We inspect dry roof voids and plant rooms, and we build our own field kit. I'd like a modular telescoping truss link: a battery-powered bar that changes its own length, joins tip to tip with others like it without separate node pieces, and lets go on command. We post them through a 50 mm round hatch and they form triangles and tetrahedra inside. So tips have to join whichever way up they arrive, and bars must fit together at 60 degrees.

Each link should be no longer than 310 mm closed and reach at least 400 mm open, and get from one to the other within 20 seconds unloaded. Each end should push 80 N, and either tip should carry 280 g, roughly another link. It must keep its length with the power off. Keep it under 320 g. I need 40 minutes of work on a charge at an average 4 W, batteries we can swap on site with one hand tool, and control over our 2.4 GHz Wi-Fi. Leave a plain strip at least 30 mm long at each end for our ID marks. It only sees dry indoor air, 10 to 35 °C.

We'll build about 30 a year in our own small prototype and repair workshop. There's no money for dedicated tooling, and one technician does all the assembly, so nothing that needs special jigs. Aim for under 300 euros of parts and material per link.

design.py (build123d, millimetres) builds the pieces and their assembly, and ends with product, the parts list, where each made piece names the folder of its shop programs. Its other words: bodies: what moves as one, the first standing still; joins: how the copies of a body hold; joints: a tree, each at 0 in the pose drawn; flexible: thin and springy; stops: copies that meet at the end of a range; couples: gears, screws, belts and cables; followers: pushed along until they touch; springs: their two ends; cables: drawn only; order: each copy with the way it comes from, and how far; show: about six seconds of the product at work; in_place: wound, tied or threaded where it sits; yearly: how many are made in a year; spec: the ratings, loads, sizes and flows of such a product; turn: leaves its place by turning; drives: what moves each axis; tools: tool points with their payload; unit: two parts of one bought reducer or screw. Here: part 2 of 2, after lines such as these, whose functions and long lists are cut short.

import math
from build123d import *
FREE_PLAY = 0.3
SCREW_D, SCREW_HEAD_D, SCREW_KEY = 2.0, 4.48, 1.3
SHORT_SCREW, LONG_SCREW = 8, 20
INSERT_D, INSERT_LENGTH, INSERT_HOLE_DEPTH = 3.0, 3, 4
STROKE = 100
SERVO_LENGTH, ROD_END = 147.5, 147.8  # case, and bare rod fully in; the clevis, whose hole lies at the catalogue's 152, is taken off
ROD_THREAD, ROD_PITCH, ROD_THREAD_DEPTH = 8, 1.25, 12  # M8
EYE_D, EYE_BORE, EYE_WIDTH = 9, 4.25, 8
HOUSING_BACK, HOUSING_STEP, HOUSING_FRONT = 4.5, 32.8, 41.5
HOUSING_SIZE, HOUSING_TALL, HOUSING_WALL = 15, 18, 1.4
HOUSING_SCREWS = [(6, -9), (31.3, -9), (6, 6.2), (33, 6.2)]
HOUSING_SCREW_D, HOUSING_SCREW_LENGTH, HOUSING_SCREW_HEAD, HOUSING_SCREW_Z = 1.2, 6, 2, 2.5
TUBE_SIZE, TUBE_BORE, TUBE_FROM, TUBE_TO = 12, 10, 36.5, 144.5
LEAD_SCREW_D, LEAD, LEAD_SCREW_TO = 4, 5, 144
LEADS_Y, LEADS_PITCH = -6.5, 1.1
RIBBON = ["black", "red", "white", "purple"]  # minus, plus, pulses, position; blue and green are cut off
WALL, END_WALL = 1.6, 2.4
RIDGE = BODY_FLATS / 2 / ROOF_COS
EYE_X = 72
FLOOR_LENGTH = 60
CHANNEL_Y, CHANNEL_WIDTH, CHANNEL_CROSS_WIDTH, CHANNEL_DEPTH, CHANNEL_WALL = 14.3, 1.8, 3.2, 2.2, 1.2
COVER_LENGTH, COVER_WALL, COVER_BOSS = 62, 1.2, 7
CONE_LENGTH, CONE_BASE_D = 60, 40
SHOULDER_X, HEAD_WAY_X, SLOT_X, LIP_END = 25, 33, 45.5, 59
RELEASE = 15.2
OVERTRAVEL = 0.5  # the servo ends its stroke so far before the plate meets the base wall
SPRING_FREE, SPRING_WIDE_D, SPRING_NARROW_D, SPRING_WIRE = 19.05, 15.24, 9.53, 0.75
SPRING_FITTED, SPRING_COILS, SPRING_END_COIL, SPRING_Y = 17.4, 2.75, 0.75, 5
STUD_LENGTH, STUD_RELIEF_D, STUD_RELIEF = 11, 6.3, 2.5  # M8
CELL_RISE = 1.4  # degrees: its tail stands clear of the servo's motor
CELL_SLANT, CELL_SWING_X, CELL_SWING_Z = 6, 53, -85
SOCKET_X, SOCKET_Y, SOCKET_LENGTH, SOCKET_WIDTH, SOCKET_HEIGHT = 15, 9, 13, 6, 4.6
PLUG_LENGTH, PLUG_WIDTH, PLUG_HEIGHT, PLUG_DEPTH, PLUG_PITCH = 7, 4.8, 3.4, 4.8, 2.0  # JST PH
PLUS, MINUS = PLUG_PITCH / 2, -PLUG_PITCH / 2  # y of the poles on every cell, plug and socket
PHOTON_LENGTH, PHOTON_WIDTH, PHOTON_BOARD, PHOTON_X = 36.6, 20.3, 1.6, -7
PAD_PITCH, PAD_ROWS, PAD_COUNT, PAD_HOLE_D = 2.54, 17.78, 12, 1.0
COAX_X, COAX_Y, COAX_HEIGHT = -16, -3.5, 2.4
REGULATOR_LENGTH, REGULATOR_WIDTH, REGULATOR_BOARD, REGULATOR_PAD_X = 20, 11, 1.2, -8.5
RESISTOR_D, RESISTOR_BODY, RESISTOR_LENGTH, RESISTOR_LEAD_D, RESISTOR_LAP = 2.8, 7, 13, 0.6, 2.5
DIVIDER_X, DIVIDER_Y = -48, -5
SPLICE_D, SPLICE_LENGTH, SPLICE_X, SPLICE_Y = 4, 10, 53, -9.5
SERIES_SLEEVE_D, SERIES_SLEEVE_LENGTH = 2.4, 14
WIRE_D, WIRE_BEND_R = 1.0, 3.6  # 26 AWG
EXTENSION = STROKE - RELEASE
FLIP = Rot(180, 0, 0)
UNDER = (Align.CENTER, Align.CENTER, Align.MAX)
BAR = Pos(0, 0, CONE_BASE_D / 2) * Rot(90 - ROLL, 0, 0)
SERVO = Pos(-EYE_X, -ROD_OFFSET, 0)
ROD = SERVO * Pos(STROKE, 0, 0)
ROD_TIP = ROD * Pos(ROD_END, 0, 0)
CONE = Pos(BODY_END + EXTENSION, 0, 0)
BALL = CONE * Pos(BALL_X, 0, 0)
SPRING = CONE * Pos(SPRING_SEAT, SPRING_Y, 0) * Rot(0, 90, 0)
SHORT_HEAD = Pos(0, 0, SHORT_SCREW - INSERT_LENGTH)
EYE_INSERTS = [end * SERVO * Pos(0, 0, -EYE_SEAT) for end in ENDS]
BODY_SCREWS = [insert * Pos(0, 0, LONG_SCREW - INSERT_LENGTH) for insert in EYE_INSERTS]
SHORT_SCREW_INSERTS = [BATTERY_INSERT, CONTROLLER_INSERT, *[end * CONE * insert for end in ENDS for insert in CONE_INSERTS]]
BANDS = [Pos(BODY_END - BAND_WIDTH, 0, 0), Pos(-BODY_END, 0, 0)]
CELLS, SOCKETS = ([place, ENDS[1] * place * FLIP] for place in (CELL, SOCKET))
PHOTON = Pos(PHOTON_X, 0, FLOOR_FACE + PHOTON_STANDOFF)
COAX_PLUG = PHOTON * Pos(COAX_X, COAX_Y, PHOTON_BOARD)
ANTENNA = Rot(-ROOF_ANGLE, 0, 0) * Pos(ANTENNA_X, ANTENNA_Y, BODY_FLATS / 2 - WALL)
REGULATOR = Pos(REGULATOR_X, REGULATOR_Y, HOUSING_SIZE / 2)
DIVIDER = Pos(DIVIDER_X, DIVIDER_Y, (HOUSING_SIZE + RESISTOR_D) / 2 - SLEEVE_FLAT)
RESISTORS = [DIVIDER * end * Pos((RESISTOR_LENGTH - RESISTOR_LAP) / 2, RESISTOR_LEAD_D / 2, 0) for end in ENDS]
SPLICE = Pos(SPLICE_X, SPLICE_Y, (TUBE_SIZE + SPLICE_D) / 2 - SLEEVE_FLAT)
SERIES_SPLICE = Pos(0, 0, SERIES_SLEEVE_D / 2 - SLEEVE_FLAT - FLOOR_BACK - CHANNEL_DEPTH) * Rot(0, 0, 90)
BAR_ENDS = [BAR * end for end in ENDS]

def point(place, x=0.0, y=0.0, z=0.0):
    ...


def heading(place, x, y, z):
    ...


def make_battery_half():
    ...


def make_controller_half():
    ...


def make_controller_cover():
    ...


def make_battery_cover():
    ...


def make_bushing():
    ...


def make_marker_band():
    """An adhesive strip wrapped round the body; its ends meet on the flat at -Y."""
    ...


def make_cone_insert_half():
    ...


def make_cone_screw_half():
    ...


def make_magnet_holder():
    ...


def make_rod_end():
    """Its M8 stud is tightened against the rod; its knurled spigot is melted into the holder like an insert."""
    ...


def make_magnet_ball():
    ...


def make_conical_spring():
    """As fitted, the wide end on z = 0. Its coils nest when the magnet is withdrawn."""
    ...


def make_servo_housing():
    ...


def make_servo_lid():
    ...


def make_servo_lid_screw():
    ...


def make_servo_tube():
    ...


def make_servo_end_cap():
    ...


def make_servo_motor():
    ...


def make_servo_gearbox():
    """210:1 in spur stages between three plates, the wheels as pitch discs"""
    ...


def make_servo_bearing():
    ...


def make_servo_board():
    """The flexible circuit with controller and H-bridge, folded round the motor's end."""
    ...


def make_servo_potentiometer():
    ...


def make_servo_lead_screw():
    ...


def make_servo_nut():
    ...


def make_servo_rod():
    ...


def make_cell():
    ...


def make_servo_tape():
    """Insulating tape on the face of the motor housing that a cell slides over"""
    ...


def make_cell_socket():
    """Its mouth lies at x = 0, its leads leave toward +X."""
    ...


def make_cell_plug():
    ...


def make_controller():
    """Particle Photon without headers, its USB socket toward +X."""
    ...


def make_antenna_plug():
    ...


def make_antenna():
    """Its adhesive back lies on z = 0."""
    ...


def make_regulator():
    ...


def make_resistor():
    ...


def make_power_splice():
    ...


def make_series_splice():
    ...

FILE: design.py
def make_screw(length):
    with BuildPart() as screw:
        with BuildSketch(Plane.XZ):
            Polygon((0, 0), (0, -length), (SCREW_D / 2 - 0.2, -length), (SCREW_D / 2, 0.2 - length),
                    (SCREW_D / 2, (SCREW_D - SCREW_HEAD_D) / 2), (SCREW_HEAD_D / 2, 0), align=None)
        revolve(axis=Axis.Z)
        with BuildSketch():
            RegularPolygon(SCREW_KEY / 2, 6, major_radius=False)
        extrude(amount=-0.8, mode=Mode.SUBTRACT)
    return screw.part


def make_insert():
    with BuildPart() as insert:
        Cylinder(INSERT_D / 2, INSERT_LENGTH, align=UNDER)
        Hole(SCREW_D / 2)
    return insert.part


# ---------------------------------------------------------------- harness

def wire(colour, *corners):
    """A lead through corners in the bar's frame, each rounded to the wire's bend radius."""
    corners = [Vector(c) for c in corners]
    ways = [(b - a).normalized() for a, b in zip(corners, corners[1:])]
    stations = [(corners[0], ways[0])]
    for corner, before, after in zip(corners[1:], ways, ways[1:]):
        reach = WIRE_BEND_R * math.tan(math.radians(before.get_angle(after)) / 2)
        stations += [(corner - before * reach, before), (corner + after * reach, after)]
    stations.append((corners[-1], ways[-1]))
    inner = [b for a, b in zip(stations, stations[1:-1]) if min((b[0] - a[0]).length, (b[0] - corners[-1]).length) > WIRE_D / 2]
    return {"d": WIRE_D, "finish": f"{colour} plastic",
            "through": [["body", point(BAR, *at), heading(BAR, *way)] for at, way in (stations[0], *inner, stations[-1])]}


def turned(corners):
    """The same way at the other end of the bar."""
    return [(-x, -y, z) for x, y, z in corners]


def drop(pad):
    """The last two corners of a lead that comes down into a board's pad."""
    return [(pad[0], pad[1], pad[2] + WIRE_BEND_R), tuple(pad)]


def photon_pad(pin):
    row, k = (1, pin - 1) if pin <= PAD_COUNT else (-1, pin - PAD_COUNT - 1)
    return point(PHOTON, ((PAD_COUNT - 1) / 2 - k) * PAD_PITCH, row * PAD_ROWS / 2, PHOTON_BOARD)


def servo_lead(colour, lane, to_x):
    """That lead of servo A's ribbon: out of the housing's back, round, and forward over its top in one of four lanes."""
    k = RIBBON.index(colour)
    y, z = LANE_Y - lane * LEADS_PITCH, (0.5 - k) * LEADS_PITCH
    start = point(SERVO, HOUSING_BACK + HOUSING_WALL, LEADS_Y, z)
    turn = HOUSING_BACK - EYE_X - WIRE_BEND_R - (k + 0.5) * (LEADS_PITCH + FREE_PLAY)
    return [tuple(start), (turn, start[1], z), (turn, y, DECK), (to_x, y, DECK)]


def cell_lead(n, pole, outer):
    """From a pole of cell n to the same pole of its plug, on the inner or outer side of their bend."""
    start, end = point(CELLS[n], 0, pole), point(SOCKETS[n], PLUG_DEPTH - PLUG_LENGTH, pole)
    corners = [(4.6, -1, -11.6), (4.6, -10, -10.9)] if outer else [(6, 1, -10), (6, -8, -8.8)]
    return [start, *(turned(corners) if n else corners), end]


def socket_pole(n, pole):
    return point(SOCKETS[n], SOCKET_LENGTH, pole)


DECK, LANE_Y = HOUSING_SIZE / 2 + 0.7, -12.3  # height of leads that lie on the servos, and their innermost lane
OVER_PADS = PHOTON.position.Z + PHOTON_BOARD + WIRE_BEND_R
VIN, GND, A2, A1, A0, D1, D0 = map(photon_pad, (1, 2, 10, 11, 12, 23, 24))
REG_IN, REG_GND, REG_OUT = (point(REGULATOR, REGULATOR_PAD_X, k * PAD_PITCH, REGULATOR_BOARD) for k in (-0.5, 0.5, 1.5))
DIVIDER_TOP, DIVIDER_FOOT = (point(place, RESISTOR_LENGTH / 2) for place in RESISTORS)
DIVIDER_TAP = point(DIVIDER, 0, RESISTOR_LEAD_D)
SPLICE_WAYS = [(-0.7, 0.4), (0.7, 0.4), (0, -0.7)]
SPLICE_OUTER, SPLICE_INNER = ([point(SPLICE, k * SPLICE_LENGTH / 2, y, z) for y, z in SPLICE_WAYS] for k in (1, -1))
CHANNEL_Z = SERIES_SPLICE.position.Z
SERIES_LEAD = [(40, -10, -9.8), (44, -7.7, -8.5), (49, -7.7, -8), (49, -15.2, CHANNEL_Z), (37, -15.2, CHANNEL_Z),
               (32, -CHANNEL_Y, CHANNEL_Z), (0, -CHANNEL_Y, CHANNEL_Z), (0, -SERIES_SLEEVE_LENGTH / 2, CHANNEL_Z)]
# These ways end or begin on the plus splice, at +X; turned, on the minus splice.
PACK_LEAD = [(30.5, -8, -9.8), (34, -7.2, -10.4), (49, -7.2, -11.8), (57, -15, -8), (66, -15, -8), (66, -15, DECK), (60.5, *SPLICE_OUTER[0][1:]), SPLICE_OUTER[0]]
FAR_SERVO = [(-23, -15.4, 4), (32, -15.4, 4), (39, -15, DECK), (45.5, *SPLICE_INNER[0][1:]), SPLICE_INNER[0]]
NEAR_SERVO = [(63, *SPLICE_OUTER[1][1:]), SPLICE_OUTER[1]]
FAR_BOARD = [SPLICE_INNER[2], (43, *SPLICE_INNER[2][1:]), (34, -14.2, 7.4), (34, -14.2, -0.5), (-23.5, -14.2, -0.5), (-23.5, -14.2, DECK), (-31, -14.2, DECK)]

# Pack rail: minus splice, cell 2, series link, cell 1, plus splice; 7.6 V (8.7 V full). It feeds both servos, the regulator and the divider.
# It carries 0.6 A in work, 1.2 A with both servos at 80 N, and 1.9 A with both blocked on full cells (0.8 A each) while the radio sends.
# The cells have no protection circuit of their own. They are charged outside the link, and the controller reads their voltage.
# The controller is to halt a servo whose position has not followed for 2 s (14 J, 1 K at its motor end), and to halt both and report at 7.0 V.
# 5 V rail: from the regulator to the controller's VIN, 0.08 A, 0.43 A while it sends. All leads are 26 AWG and the plugs bear 2 A.
# Servo A: its own H-bridge; pulses from D0 (white), position to A0 (purple). Servo B: D1 and A1.
# Pack voltage: 10k over 4k7 to A2 (green), 2.8 V from full cells. Radio: U.FL lead to the antenna.
# The controller's leads lie in service loops: it lifts 20 out of its bay, where it is soldered and takes a USB plug.
# The link has no switch, brake or stop button: unplugging either cell cuts the drives. No lead crosses a moving joint.
cables = [
    wire("red", *cell_lead(0, PLUS, False)), wire("black", *cell_lead(0, MINUS, True)),  # cell 1
    wire("red", *cell_lead(1, PLUS, True)), wire("black", *cell_lead(1, MINUS, False)),  # cell 2
    wire("black", socket_pole(0, MINUS), *SERIES_LEAD), wire("red", socket_pole(1, PLUS), *turned(SERIES_LEAD)),  # series link
    wire("red", socket_pole(0, PLUS), *PACK_LEAD), wire("black", socket_pole(1, MINUS), *turned(PACK_LEAD)),  # pack to the two splices
    wire("red", *servo_lead("red", 3, -29), *FAR_SERVO), wire("black", *servo_lead("black", 0, -63), *turned(NEAR_SERVO)),  # servo A
    wire("white", *servo_lead("white", 2, -40), (-32, -12, 10.8), (-3, -12, 10.8), (-3, -5, OVER_PADS), (-16, -5, OVER_PADS), *drop(D0)),
    wire("purple", *servo_lead("purple", 1, -44), (-36, -11, 10.2), (-36, 12.7, 9.8), (-1, 12.7, 9.8), (-1, 4, OVER_PADS), (-17.5, 4, OVER_PADS), *drop(A0)),
    wire("red", *turned(servo_lead("red", 0, -63)), *NEAR_SERVO), wire("black", *turned(servo_lead("black", 3, -29)), *turned(FAR_SERVO)),  # servo B
    wire("white", *turned(servo_lead("white", 2, -40)), (32, 12.8, 10), (18, 12.8, 10), (18, -8.3, 10), (6, -8.3, OVER_PADS), *drop(D1)),
    wire("purple", *turned(servo_lead("purple", 1, -44)), (36, 11.6, 11), (21, 11.6, 11.6), (21, -2, 12), (13, -2, 15), (13, 5.5, 15), (-9, 5.5, 15),
         (-14, 5.5, OVER_PADS), *drop(A1)),
    wire("red", SPLICE_INNER[1], (REG_IN[0], *SPLICE_INNER[1][1:]), (REG_IN[0], -2, 12.3), *drop(REG_IN)),  # regulator
    wire("black", *turned(FAR_BOARD), (32, REG_GND[1], REG_GND[2] + WIRE_D / 2), (REG_GND[0], REG_GND[1], REG_GND[2] + WIRE_D / 2)),
    wire("blue", *drop(REG_OUT)[::-1], (33, REG_OUT[1], 12.3), (33, -6, OVER_PADS), (VIN[0], -6, OVER_PADS), *drop(VIN)),  # controller
    wire("black", *drop(REG_GND)[::-1], (34.2, REG_GND[1], 12.3), (34.2, -7.2, OVER_PADS), (GND[0], -7.2, OVER_PADS), *drop(GND)),
    wire("red", *FAR_BOARD, (-31, *DIVIDER_TOP[1:]), DIVIDER_TOP),  # divider
    wire("black", *turned([SPLICE_OUTER[2], (60, *SPLICE_OUTER[2][1:]), (65.5, SPLICE_Y, DECK)]), (-65.5, DIVIDER_FOOT[1], 10.2), DIVIDER_FOOT),
    wire("green", DIVIDER_TAP, (DIVIDER_X, 3, DIVIDER_TAP[2]), (-42, 3, 10.5), (-31, 12.5, 11.2), (-4, 12.5, 11.2), (-4, 5.6, OVER_PADS), (-9, 5.6, OVER_PADS), *drop(A2)),
    wire("grey", point(COAX_PLUG, -3.5, 0, COAX_HEIGHT - 0.6), point(COAX_PLUG, -9, 0, COAX_HEIGHT - 0.6), (-42, -3.5, 12.5), (-65, -3.5, 12.5),
         (-65, 4, 12.5), (-45, 4, 12.5), (-45, -3.5, 14), (-65, -3.5, 14),
         point(ANTENNA, -15.5, 0, -0.9), point(ANTENNA, -2, 0, -0.9)),  # antenna
]

if __name__ == "__main__":
    housing, lid, lid_screw, tube, end_cap = make_servo_housing(), make_servo_lid(), make_servo_lid_screw(), make_servo_tube(), make_servo_end_cap()
    motor, gearbox, bearing, board, track = make_servo_motor(), make_servo_gearbox(), make_servo_bearing(), make_servo_board(), make_servo_potentiometer()
    lead_screw, nut, rod, bushing, band = make_servo_lead_screw(), make_servo_nut(), make_servo_rod(), make_bushing(), make_marker_band()
    holder, ball, spring, tape = make_magnet_holder(), make_magnet_ball(), make_conical_spring(), make_servo_tape()
    rod_end, insert_half, screw_half = make_rod_end(), make_cone_insert_half(), make_cone_screw_half()
    cell, cell_plug, cell_socket, resistor, splice = make_cell(), make_cell_plug(), make_cell_socket(), make_resistor(), make_power_splice()
    insert, short_screw, long_screw = make_insert(), make_screw(SHORT_SCREW), make_screw(LONG_SCREW)
    assembly = Compound(children=[
        BAR * make_battery_half(),  # Battery half-1
        BAR * make_controller_half(),  # Controller half-1
        BAR * FLIP * make_battery_cover(),  # Battery cover-1
        BAR * make_controller_cover(),  # Controller cover-1
        *[BAR * place * Rot(60, 0, 0) * band for place in BANDS],  # Marker band
        *[end * SERVO * housing for end in BAR_ENDS],  # Servo housing
        *[end * SERVO * lid for end in BAR_ENDS],  # Servo lid
        *[end * SERVO * Pos(x, y, HOUSING_SCREW_Z) * lid_screw for end in BAR_ENDS for x, y in HOUSING_SCREWS],  # Servo lid screw
        *[end * SERVO * tube for end in BAR_ENDS],  # Servo tube
        *[end * SERVO * end_cap for end in BAR_ENDS],  # Servo end cap
        *[end * SERVO * motor for end in BAR_ENDS],  # Servo motor
        *[end * SERVO * gearbox for end in BAR_ENDS],  # Servo gearbox
        *[end * SERVO * bearing for end in BAR_ENDS],  # Servo bearing
        *[end * SERVO * board for end in BAR_ENDS],  # Servo board
        *[end * SERVO * track for end in BAR_ENDS],  # Servo potentiometer
        *[end * SERVO * lead_screw for end in BAR_ENDS],  # Servo lead screw
        *[end * ROD * nut for end in BAR_ENDS],  # Servo nut
        *[end * ROD * rod for end in BAR_ENDS],  # Servo rod
        *[end * SERVO * Pos(0, 0, EYE_WIDTH / 2) * bushing for end in BAR_ENDS],  # Bushing
        *[end * SERVO * tape for end in BAR_ENDS],  # Servo tape
        *[end * ROD_TIP * rod_end for end in BAR_ENDS],  # Rod end
        *[end * CONE * holder for end in BAR_ENDS],  # Magnet holder
        *[end * BALL * ball for end in BAR_ENDS],  # Magnet ball
        *[end * SPRING * spring for end in BAR_ENDS],  # Conical spring
        *[end * CONE * insert_half for end in BAR_ENDS],  # Cone insert half
        *[end * CONE * screw_half for end in BAR_ENDS],  # Cone screw half
        *[BAR * place * cell for place in CELLS],  # Cell
        *[BAR * place * cell_plug for place in SOCKETS],  # Cell plug
        *[BAR * place * cell_socket for place in SOCKETS],  # Cell socket
        BAR * PHOTON * make_controller(),  # Controller-1
        BAR * COAX_PLUG * make_antenna_plug(),  # Antenna plug-1
        BAR * ANTENNA * make_antenna(),  # Antenna-1
        BAR * REGULATOR * make_regulator(),  # Regulator-1
        BAR * RESISTORS[0] * resistor,  # Resistor 10k-1
        BAR * RESISTORS[1] * resistor,  # Resistor 4k7-1
        *[end * SPLICE * splice for end in BAR_ENDS],  # Power splice
        BAR * SERIES_SPLICE * make_series_splice(),  # Series splice-1
        *[BAR * place * insert for place in SHORT_SCREW_INSERTS + EYE_INSERTS],  # Insert
        *[BAR * place * SHORT_HEAD * short_screw for place in SHORT_SCREW_INSERTS],  # Short screw
        *[BAR * place * long_screw for place in BODY_SCREWS],  # Long screw
    ])

# ---------------------------------------------------------------- product

SERVO_FORCE, BLOCKED_FORCE, PULL_OFF = 80, 116, 13.7  # N: rated, blocked on full cells, two magnets in line
SERVO_NAME = "Actuonix L12-100-210-6-I linear servo actuator, 100 mm stroke, 210:1 gearbox and lead screw, 6 V (7.5 V max) 0.55 A, 80 N"
SERVO_PARTS = {  # material, finish and grams of the parts of one servo, 56 g in all
    "Servo housing": ("PA6-GF30", "black plastic", 3.2),
    "Servo lid": ("PA6-GF30", "black plastic", 3.2),
    "Servo lid screw": ("steel", "zinc steel", 0.07),
    "Servo tube": ("aluminium 6063-T6", "aluminium", 12.8),
    "Servo end cap": ("acetal (POM)", "black plastic", 1.6),
    "Servo motor": ("steel", "zinc steel", 7.5),
    "Servo gearbox": ("brass", "brass", 3.7),
    "Servo bearing": ("bearing steel 100Cr6", "steel", 1.0),
    "Servo board": ("polyimide", "#b5651d plastic", 1.2),
    "Servo potentiometer": ("FR4", "black plastic", 0.5),
    "Servo lead screw": ("stainless steel 303", "stainless steel", 11.2),
    "Servo nut": ("acetal (POM)", "white plastic", 1.2),
    "Servo rod": ("aluminium 6061-T6", "aluminium", 8.6),
}
SERVO_PIECES = {name: {"bought": SERVO_NAME, "material": material, "finish": finish, "grams": grams} for name, (material, finish, grams) in SERVO_PARTS.items()}
PLA = {"material": "PLA", "finish": "#e4e4de plastic"}
SIDES = [("A", 1, BAR_ENDS[0]), ("B", 2, BAR_ENDS[1])]
FRONT, BACK = heading(BAR, 0, 0, 1), heading(BAR, 0, 0, -1)  # the controller's side and the cells' side


def servo_copies(n):
    screws = len(HOUSING_SCREWS)
    return ([f"{name}-{n}" for name in SERVO_PARTS if name != "Servo lid screw"]
            + [f"Servo lid screw-{screws * (n - 1) + k + 1}" for k in range(screws)])


def connector_steps(side, n, end):
    out = heading(end, 1, 0, 0)
    pair = (2 * n + 1, 2 * n + 2)
    return [
        {"group": f"holder {side}", "steps": [
            {"put": [f"Magnet holder-{n}"]},
            {"put": [f"Rod end-{n}"], "from": heading(end, -1, 0, 0), "travel": 10},
            {"put": [f"Magnet ball-{n}"], "from": BACK, "travel": 15}]},
        {"put": [f"@holder {side}"], "from": out, "travel": 15},
        {"put": [f"Conical spring-{n}"], "path": [heading(end, -5, 0, 0), heading(end, 0, 0, 25)]},
        {"group": f"cone {side}", "steps": [{"put": [f"Cone insert half-{n}"]}, {"put": [f"Insert-{k}" for k in pair], "from": BACK, "travel": 10}]},
        {"put": [f"@cone {side}"], "from": FRONT, "travel": 25},
        {"put": [f"Cone screw half-{n}"], "from": BACK, "travel": 25},
        {"put": [f"Short screw-{k}" for k in pair], "from": BACK, "travel": 25},
    ]


product = {
    "name": "Modular telescoping truss link",
    "yearly": 30,
    "pieces": {
        "Battery half": {"folder": "battery_half", **PLA},
        "Controller half": {"folder": "controller_half", **PLA},
        "Battery cover": {"folder": "battery_cover", **PLA},
        "Controller cover": {"folder": "controller_cover", **PLA},
        "Cone insert half": {"folder": "cone_insert_half", **PLA},
        "Cone screw half": {"folder": "cone_screw_half", **PLA},
        "Magnet holder": {"folder": "magnet_holder", **PLA},
        "Rod end": {"folder": "rod_end", "material": "aluminium 6061-T6", "finish": "aluminium", "threads": [
            {"male": True, "d": ROD_THREAD, "pitch": ROD_PITCH, "from": [-STUD_RELIEF, 0, 0], "to": [-STUD_LENGTH, 0, 0]}]},
        "Bushing": {"folder": "bushing", "material": "acetal (POM)", "finish": "white plastic"},
        "Marker band": {"folder": "marker_band", "material": "PET", "finish": "#f0f0f3 plastic", "flexible": True},
        **SERVO_PIECES,
        "Servo rod": {**SERVO_PIECES["Servo rod"], "threads": [
            {"male": False, "d": ROD_THREAD, "pitch": ROD_PITCH, "from": [ROD_END, 0, 0], "to": [ROD_END - ROD_THREAD_DEPTH, 0, 0]}]},
        "Magnet ball": {"bought": "neodymium magnet sphere N52, 12.7 mm, gold plated", "material": "NdFeB", "finish": "gold", "grams": 8},
        "Conical spring": {"bought": f"conical compression spring, free length {SPRING_FREE}, {SPRING_WIDE_D} to {SPRING_NARROW_D} outside, wire {SPRING_WIRE}",
                           "material": "stainless spring steel 301", "finish": "stainless steel", "grams": 0.6},
        "Cell": {"bought": "GaoNeng LiPo cell 1S 3.8 V 380 mAh", "material": "lithium polymer", "finish": "#1f4fb8 plastic", "grams": 10},
        "Cell plug": {"bought": "JST PH 2.0 plug, 2 poles, 2 A", "material": "PA6", "finish": "white plastic", "grams": 0.1},
        "Cell socket": {"bought": "JST PH 2.0 in-line socket, 2 poles, 2 A", "material": "PA6", "finish": "white plastic", "grams": 0.3},
        "Controller": {"bought": "Particle Photon Wi-Fi controller board without headers, 5 V 0.4 W", "material": "FR4", "finish": "#1d3557 plastic", "grams": 3.7},
        "Antenna": {"bought": "flexible 2.4 GHz antenna, adhesive, with 100 mm lead", "material": "polyimide", "finish": "black plastic", "grams": 0.5},
        "Antenna plug": {"bought": "U.FL coaxial plug", "material": "brass", "finish": "gold", "grams": 0.1},
        "Regulator": {"bought": "DROK mini step-down regulator board, 4.5 to 24 V in, set to 5 V, 1.5 A", "material": "FR4", "finish": "green plastic", "grams": 1.6},
        "Resistor 10k": {"bought": "resistor 10k 0.25 W, leaded, sleeved", "material": "ceramic", "finish": "#c9a66b plastic", "grams": 0.2},
        "Resistor 4k7": {"bought": "resistor 4k7 0.25 W, leaded, sleeved", "material": "ceramic", "finish": "#c9a66b plastic", "grams": 0.2},
        "Power splice": {"bought": "solder splice in heat-shrink sleeve 4 mm", "material": "polyolefin", "finish": "yellow plastic", "grams": 0.3},
        "Series splice": {"bought": "resettable PTC fuse 1206, 12 V, 1.5 A hold, 3 A trip, spliced in line under heat-shrink sleeve 2.4 mm", "material": "polyolefin", "finish": "yellow plastic", "grams": 0.15},
        "Servo tape": {"bought": "PVC insulating tape, 15 mm wide", "material": "PVC", "finish": "black plastic", "grams": 0.14},
        "Insert": {"bought": f"INSERT M2x{INSERT_LENGTH}"},
        "Short screw": {"bought": f"ISO10642 M2x{SHORT_SCREW}", "finish": "blackened steel"},
        "Long screw": {"bought": f"ISO10642 M2x{LONG_SCREW}", "finish": "stainless steel"},
    },
    "bodies": {
        "body": ["Battery half-1"],
        **{f"screw {side}": [f"Servo lead screw-{n}"] for side, n, end in SIDES},
        **{f"rod {side}": [f"Servo rod-{n}", f"Servo nut-{n}", f"Rod end-{n}", f"Magnet holder-{n}"] for side, n, end in SIDES},
        **{f"cone {side}": [f"Cone insert half-{n}", f"Cone screw half-{n}", f"Conical spring-{n}",
                            *[f"{name}-{2 * n + k}" for name in ("Insert", "Short screw") for k in (1, 2)]] for side, n, end in SIDES},
        **{f"magnet {side}": [f"Magnet ball-{n}"] for side, n, end in SIDES},
    },
    "joins": [
        # the knurled inserts are melted in with an iron
        *[[f"Insert-{k}", host, "press"] for k, host in enumerate(
            ["Battery half-1", "Controller half-1", *2 * ["Cone insert half-1"], *2 * ["Cone insert half-2"], *2 * ["Battery half-1"]], 1)],
        # each rod end is tightened in its own rod, marked toward the bar's axis, taken out, and melted in with that mark toward the stem
        *[[f"Rod end-{n}", f"Magnet holder-{n}", "press"] for n in (1, 2)],
        *[[f"Rod end-{n}", f"Servo rod-{n}", "glue"] for n in (1, 2)],  # thread locker first, then 0.6 N m: it seats with the tip on the bar's axis
        *[[f"Marker band-{n}", half, "glue"] for n in (1, 2) for half in ("Battery half-1", "Controller half-1")],  # self-adhesive
        *[[f"Servo tape-{n}", f"Servo housing-{n}", "glue"] for n in (1, 2)],  # self-adhesive
        *[[f"Cell plug-{n}", f"Cell socket-{n}", "press"] for n in (1, 2)],  # plugged and pulled by hand
        ["Antenna plug-1", "Controller-1", "press"],  # it clicks onto its socket
        ["Antenna-1", "Controller half-1", "glue"],  # self-adhesive
        ["Resistor 10k-1", "Resistor 4k7-1", "solder"],
        *[[f"Magnet ball-{n}", f"Magnet holder-{n}", "snap"] for n in (1, 2)],  # into the warmed ring, where it stays free to turn
        ["Regulator-1", "Servo lid-2", "glue"],
        ["Resistor 10k-1", "Servo lid-1", "glue"],
        ["Resistor 4k7-1", "Servo lid-1", "glue"],
        *[[f"Power splice-{n}", f"Servo tube-{n}", "glue"] for n in (1, 2)],
    ],
    "joints": [joint for side, n, end in SIDES for joint in (
        {"name": f"servo {side}", "type": "slide", "on": "body", "moves": f"rod {side}", "at": point(end * SERVO, SERVO_LENGTH), "axis": heading(end, 1, 0, 0), "range": [-STROKE, 0]},
        {"name": f"screw {side}", "type": "hinge", "on": "body", "moves": f"screw {side}", "at": point(end * SERVO, TUBE_FROM), "axis": heading(end, 1, 0, 0)},
        {"name": f"release {side}", "type": "slide", "on": f"rod {side}", "moves": f"cone {side}", "at": point(end * CONE, SHOULDER_X), "axis": heading(end, 1, 0, 0), "range": [0, RELEASE + OVERTRAVEL]},
        # the ball turns every way without limit
        {"name": f"magnet {side}", "type": "ball", "on": f"rod {side}", "moves": f"magnet {side}", "at": point(end * BALL), "axis": heading(end, 1, 0, 0)},
    )],
    "stops": [{"joint": f"release {side}", "at": at, "between": [f"Cone insert half-{n}", f"Magnet holder-{n}"]} for side, n, end in SIDES for at in (0, RELEASE + OVERTRAVEL)],
    "couples": [{"follows": f"screw {side}", "drive": f"servo {side}", "ratio": -360 / LEAD, "between": [f"Servo lead screw-{n}", f"Servo nut-{n}"], "unit": True} for side, n, end in SIDES],
    "followers": [{"joint": f"release {side}", "between": [f"Cone insert half-{n}", "Controller half-1"], "toward": -1} for side, n, end in SIDES],
    "springs": [{"copy": f"Conical spring-{n}", "from": [f"cone {side}", point(end * SPRING)], "to": [f"rod {side}", point(end * SPRING, z=SPRING_FITTED)]} for side, n, end in SIDES],
    # the speed is that without load; unpowered, the friction of gears and screw holds about 45 N
    "drives": [{"joint": f"servo {side}", "by": [f"Servo tube-{n}", f"Servo rod-{n}"], "rated": SERVO_FORCE, "peak": SERVO_FORCE, "speed": 6.6, "brake": False} for side, n, end in SIDES],
    "tools": [{"on": f"Magnet holder-{n}", "at": point(end * BALL), "payload_kg": 0.28} for side, n, end in SIDES],  # one further link
    "cables": cables,
    "order": [
        {"put": ["Battery half-1"]},
        {"put": ["Insert-7", "Insert-8"], "from": FRONT, "travel": 12},
        {"put": ["Insert-1"], "from": BACK, "travel": 15},
        {"put": ["Series splice-1"], "from": FRONT, "travel": 12},
        *[step for side, n, end in SIDES for step in (
            {"group": f"taped servo {side}", "steps": [{"put": servo_copies(n)}, {"put": [f"Servo tape-{n}"], "from": BACK, "travel": 10}]},
            {"put": [f"@taped servo {side}"], "from": FRONT, "travel": 20})],
        {"put": ["Regulator-1", "Resistor 10k-1", "Power splice-1", "Power splice-2"], "from": FRONT, "travel": 10},
        {"put": ["Resistor 4k7-1"], "from": FRONT, "travel": 10},
        {"put": ["Bushing-1", "Bushing-2"], "from": FRONT, "travel": 20},
        {"group": "controller half", "steps": [
            {"put": ["Controller half-1"]},
            {"put": ["Insert-2"], "from": FRONT, "travel": 12},
            {"put": ["Antenna-1"], "from": BACK, "travel": 25}]},
        {"put": ["@controller half"], "from": FRONT, "travel": 25},
        {"put": ["Controller-1"], "from": FRONT, "travel": 20},
        {"put": ["Antenna plug-1"], "from": FRONT, "travel": 15},
        {"put": ["Long screw-1", "Long screw-2"], "from": FRONT, "travel": 30},
        {"put": ["Controller cover-1"], "turn": {"at": point(BAR, -COVER_LENGTH / 2, 0, RIDGE - WALL), "axis": heading(BAR, 0, -1, 0), "angle": 10},
         "path": [heading(BAR, 4, 0, 0.5), heading(BAR, 0, 0, 20)]},
        {"put": ["Cell socket-1", "Cell socket-2"], "from": BACK, "travel": 15},  # until now they hang in the bay on their leads
        *[{"put": [f"Cell-{n}"], "turn": {"at": point(end, CELL_SWING_X, 0, CELL_SWING_Z), "axis": heading(end, 0, -1, 0), "angle": CELL_RISE + CELL_SLANT},
           "path": [heading(end * Rot(0, -CELL_SLANT, 0), -FLOOR_LENGTH / 2, 0, 0), heading(end, 0, 0, -20)]} for side, n, end in SIDES],  # each cell slips under the roof at a slant
        *[{"put": [f"Cell plug-{n}"], "path": [heading(end, -PLUG_DEPTH - 1, 0, 0), heading(end, 0, 0, -15)]} for side, n, end in SIDES],
        {"put": ["Battery cover-1"], "from": BACK, "travel": 15},
        {"put": ["Short screw-1"], "from": BACK, "travel": 15},
        {"put": ["Short screw-2"], "from": FRONT, "travel": 15},
        *[step for side in SIDES for step in connector_steps(*side)],
        {"put": ["Marker band-1", "Marker band-2"], "in_place": "wound"},
    ],
    "show": [
        {"move": {"servo A": -EXTENSION}, "seconds": 1.2},
        {"move": {"servo A": 0, "servo B": -EXTENSION}, "seconds": 1.2},
        {"move": {"servo A": -EXTENSION}, "seconds": 1.2},
        {"move": {"servo A": -STROKE, "servo B": -STROKE}, "seconds": 0.7},
        {"move": {"magnet A.turn": 180, "magnet B.turn": 180}, "seconds": 0.6},
        {"move": {"servo A": -EXTENSION, "servo B": -EXTENSION}, "seconds": 0.5},
        {"move": {"servo A": 0, "servo B": 0}, "seconds": 1.2},
    ],
    "spec": {
        "grams": 280, "volts": 7.6, "watts": 4, "run_hours": 0.67,
        "work": [{"drive": f"servo {side}", "by": "motor", "out": f"release {side}", "travel": RELEASE, "newtons": PULL_OFF, "rated": SERVO_FORCE} for side, n, end in SIDES],
        "loads": [load for side, n, end in SIDES for load in (
            {"on": f"Magnet holder-{n}", "newtons": BLOCKED_FORCE, "way": heading(end, -1, 0, 0), "at": point(end * CONE, CONE_LENGTH)},
            {"on": f"Magnet ball-{n}", "newtons": PULL_OFF, "way": heading(end, 1, 0, 0), "at": point(end * BALL)})],
    },
}
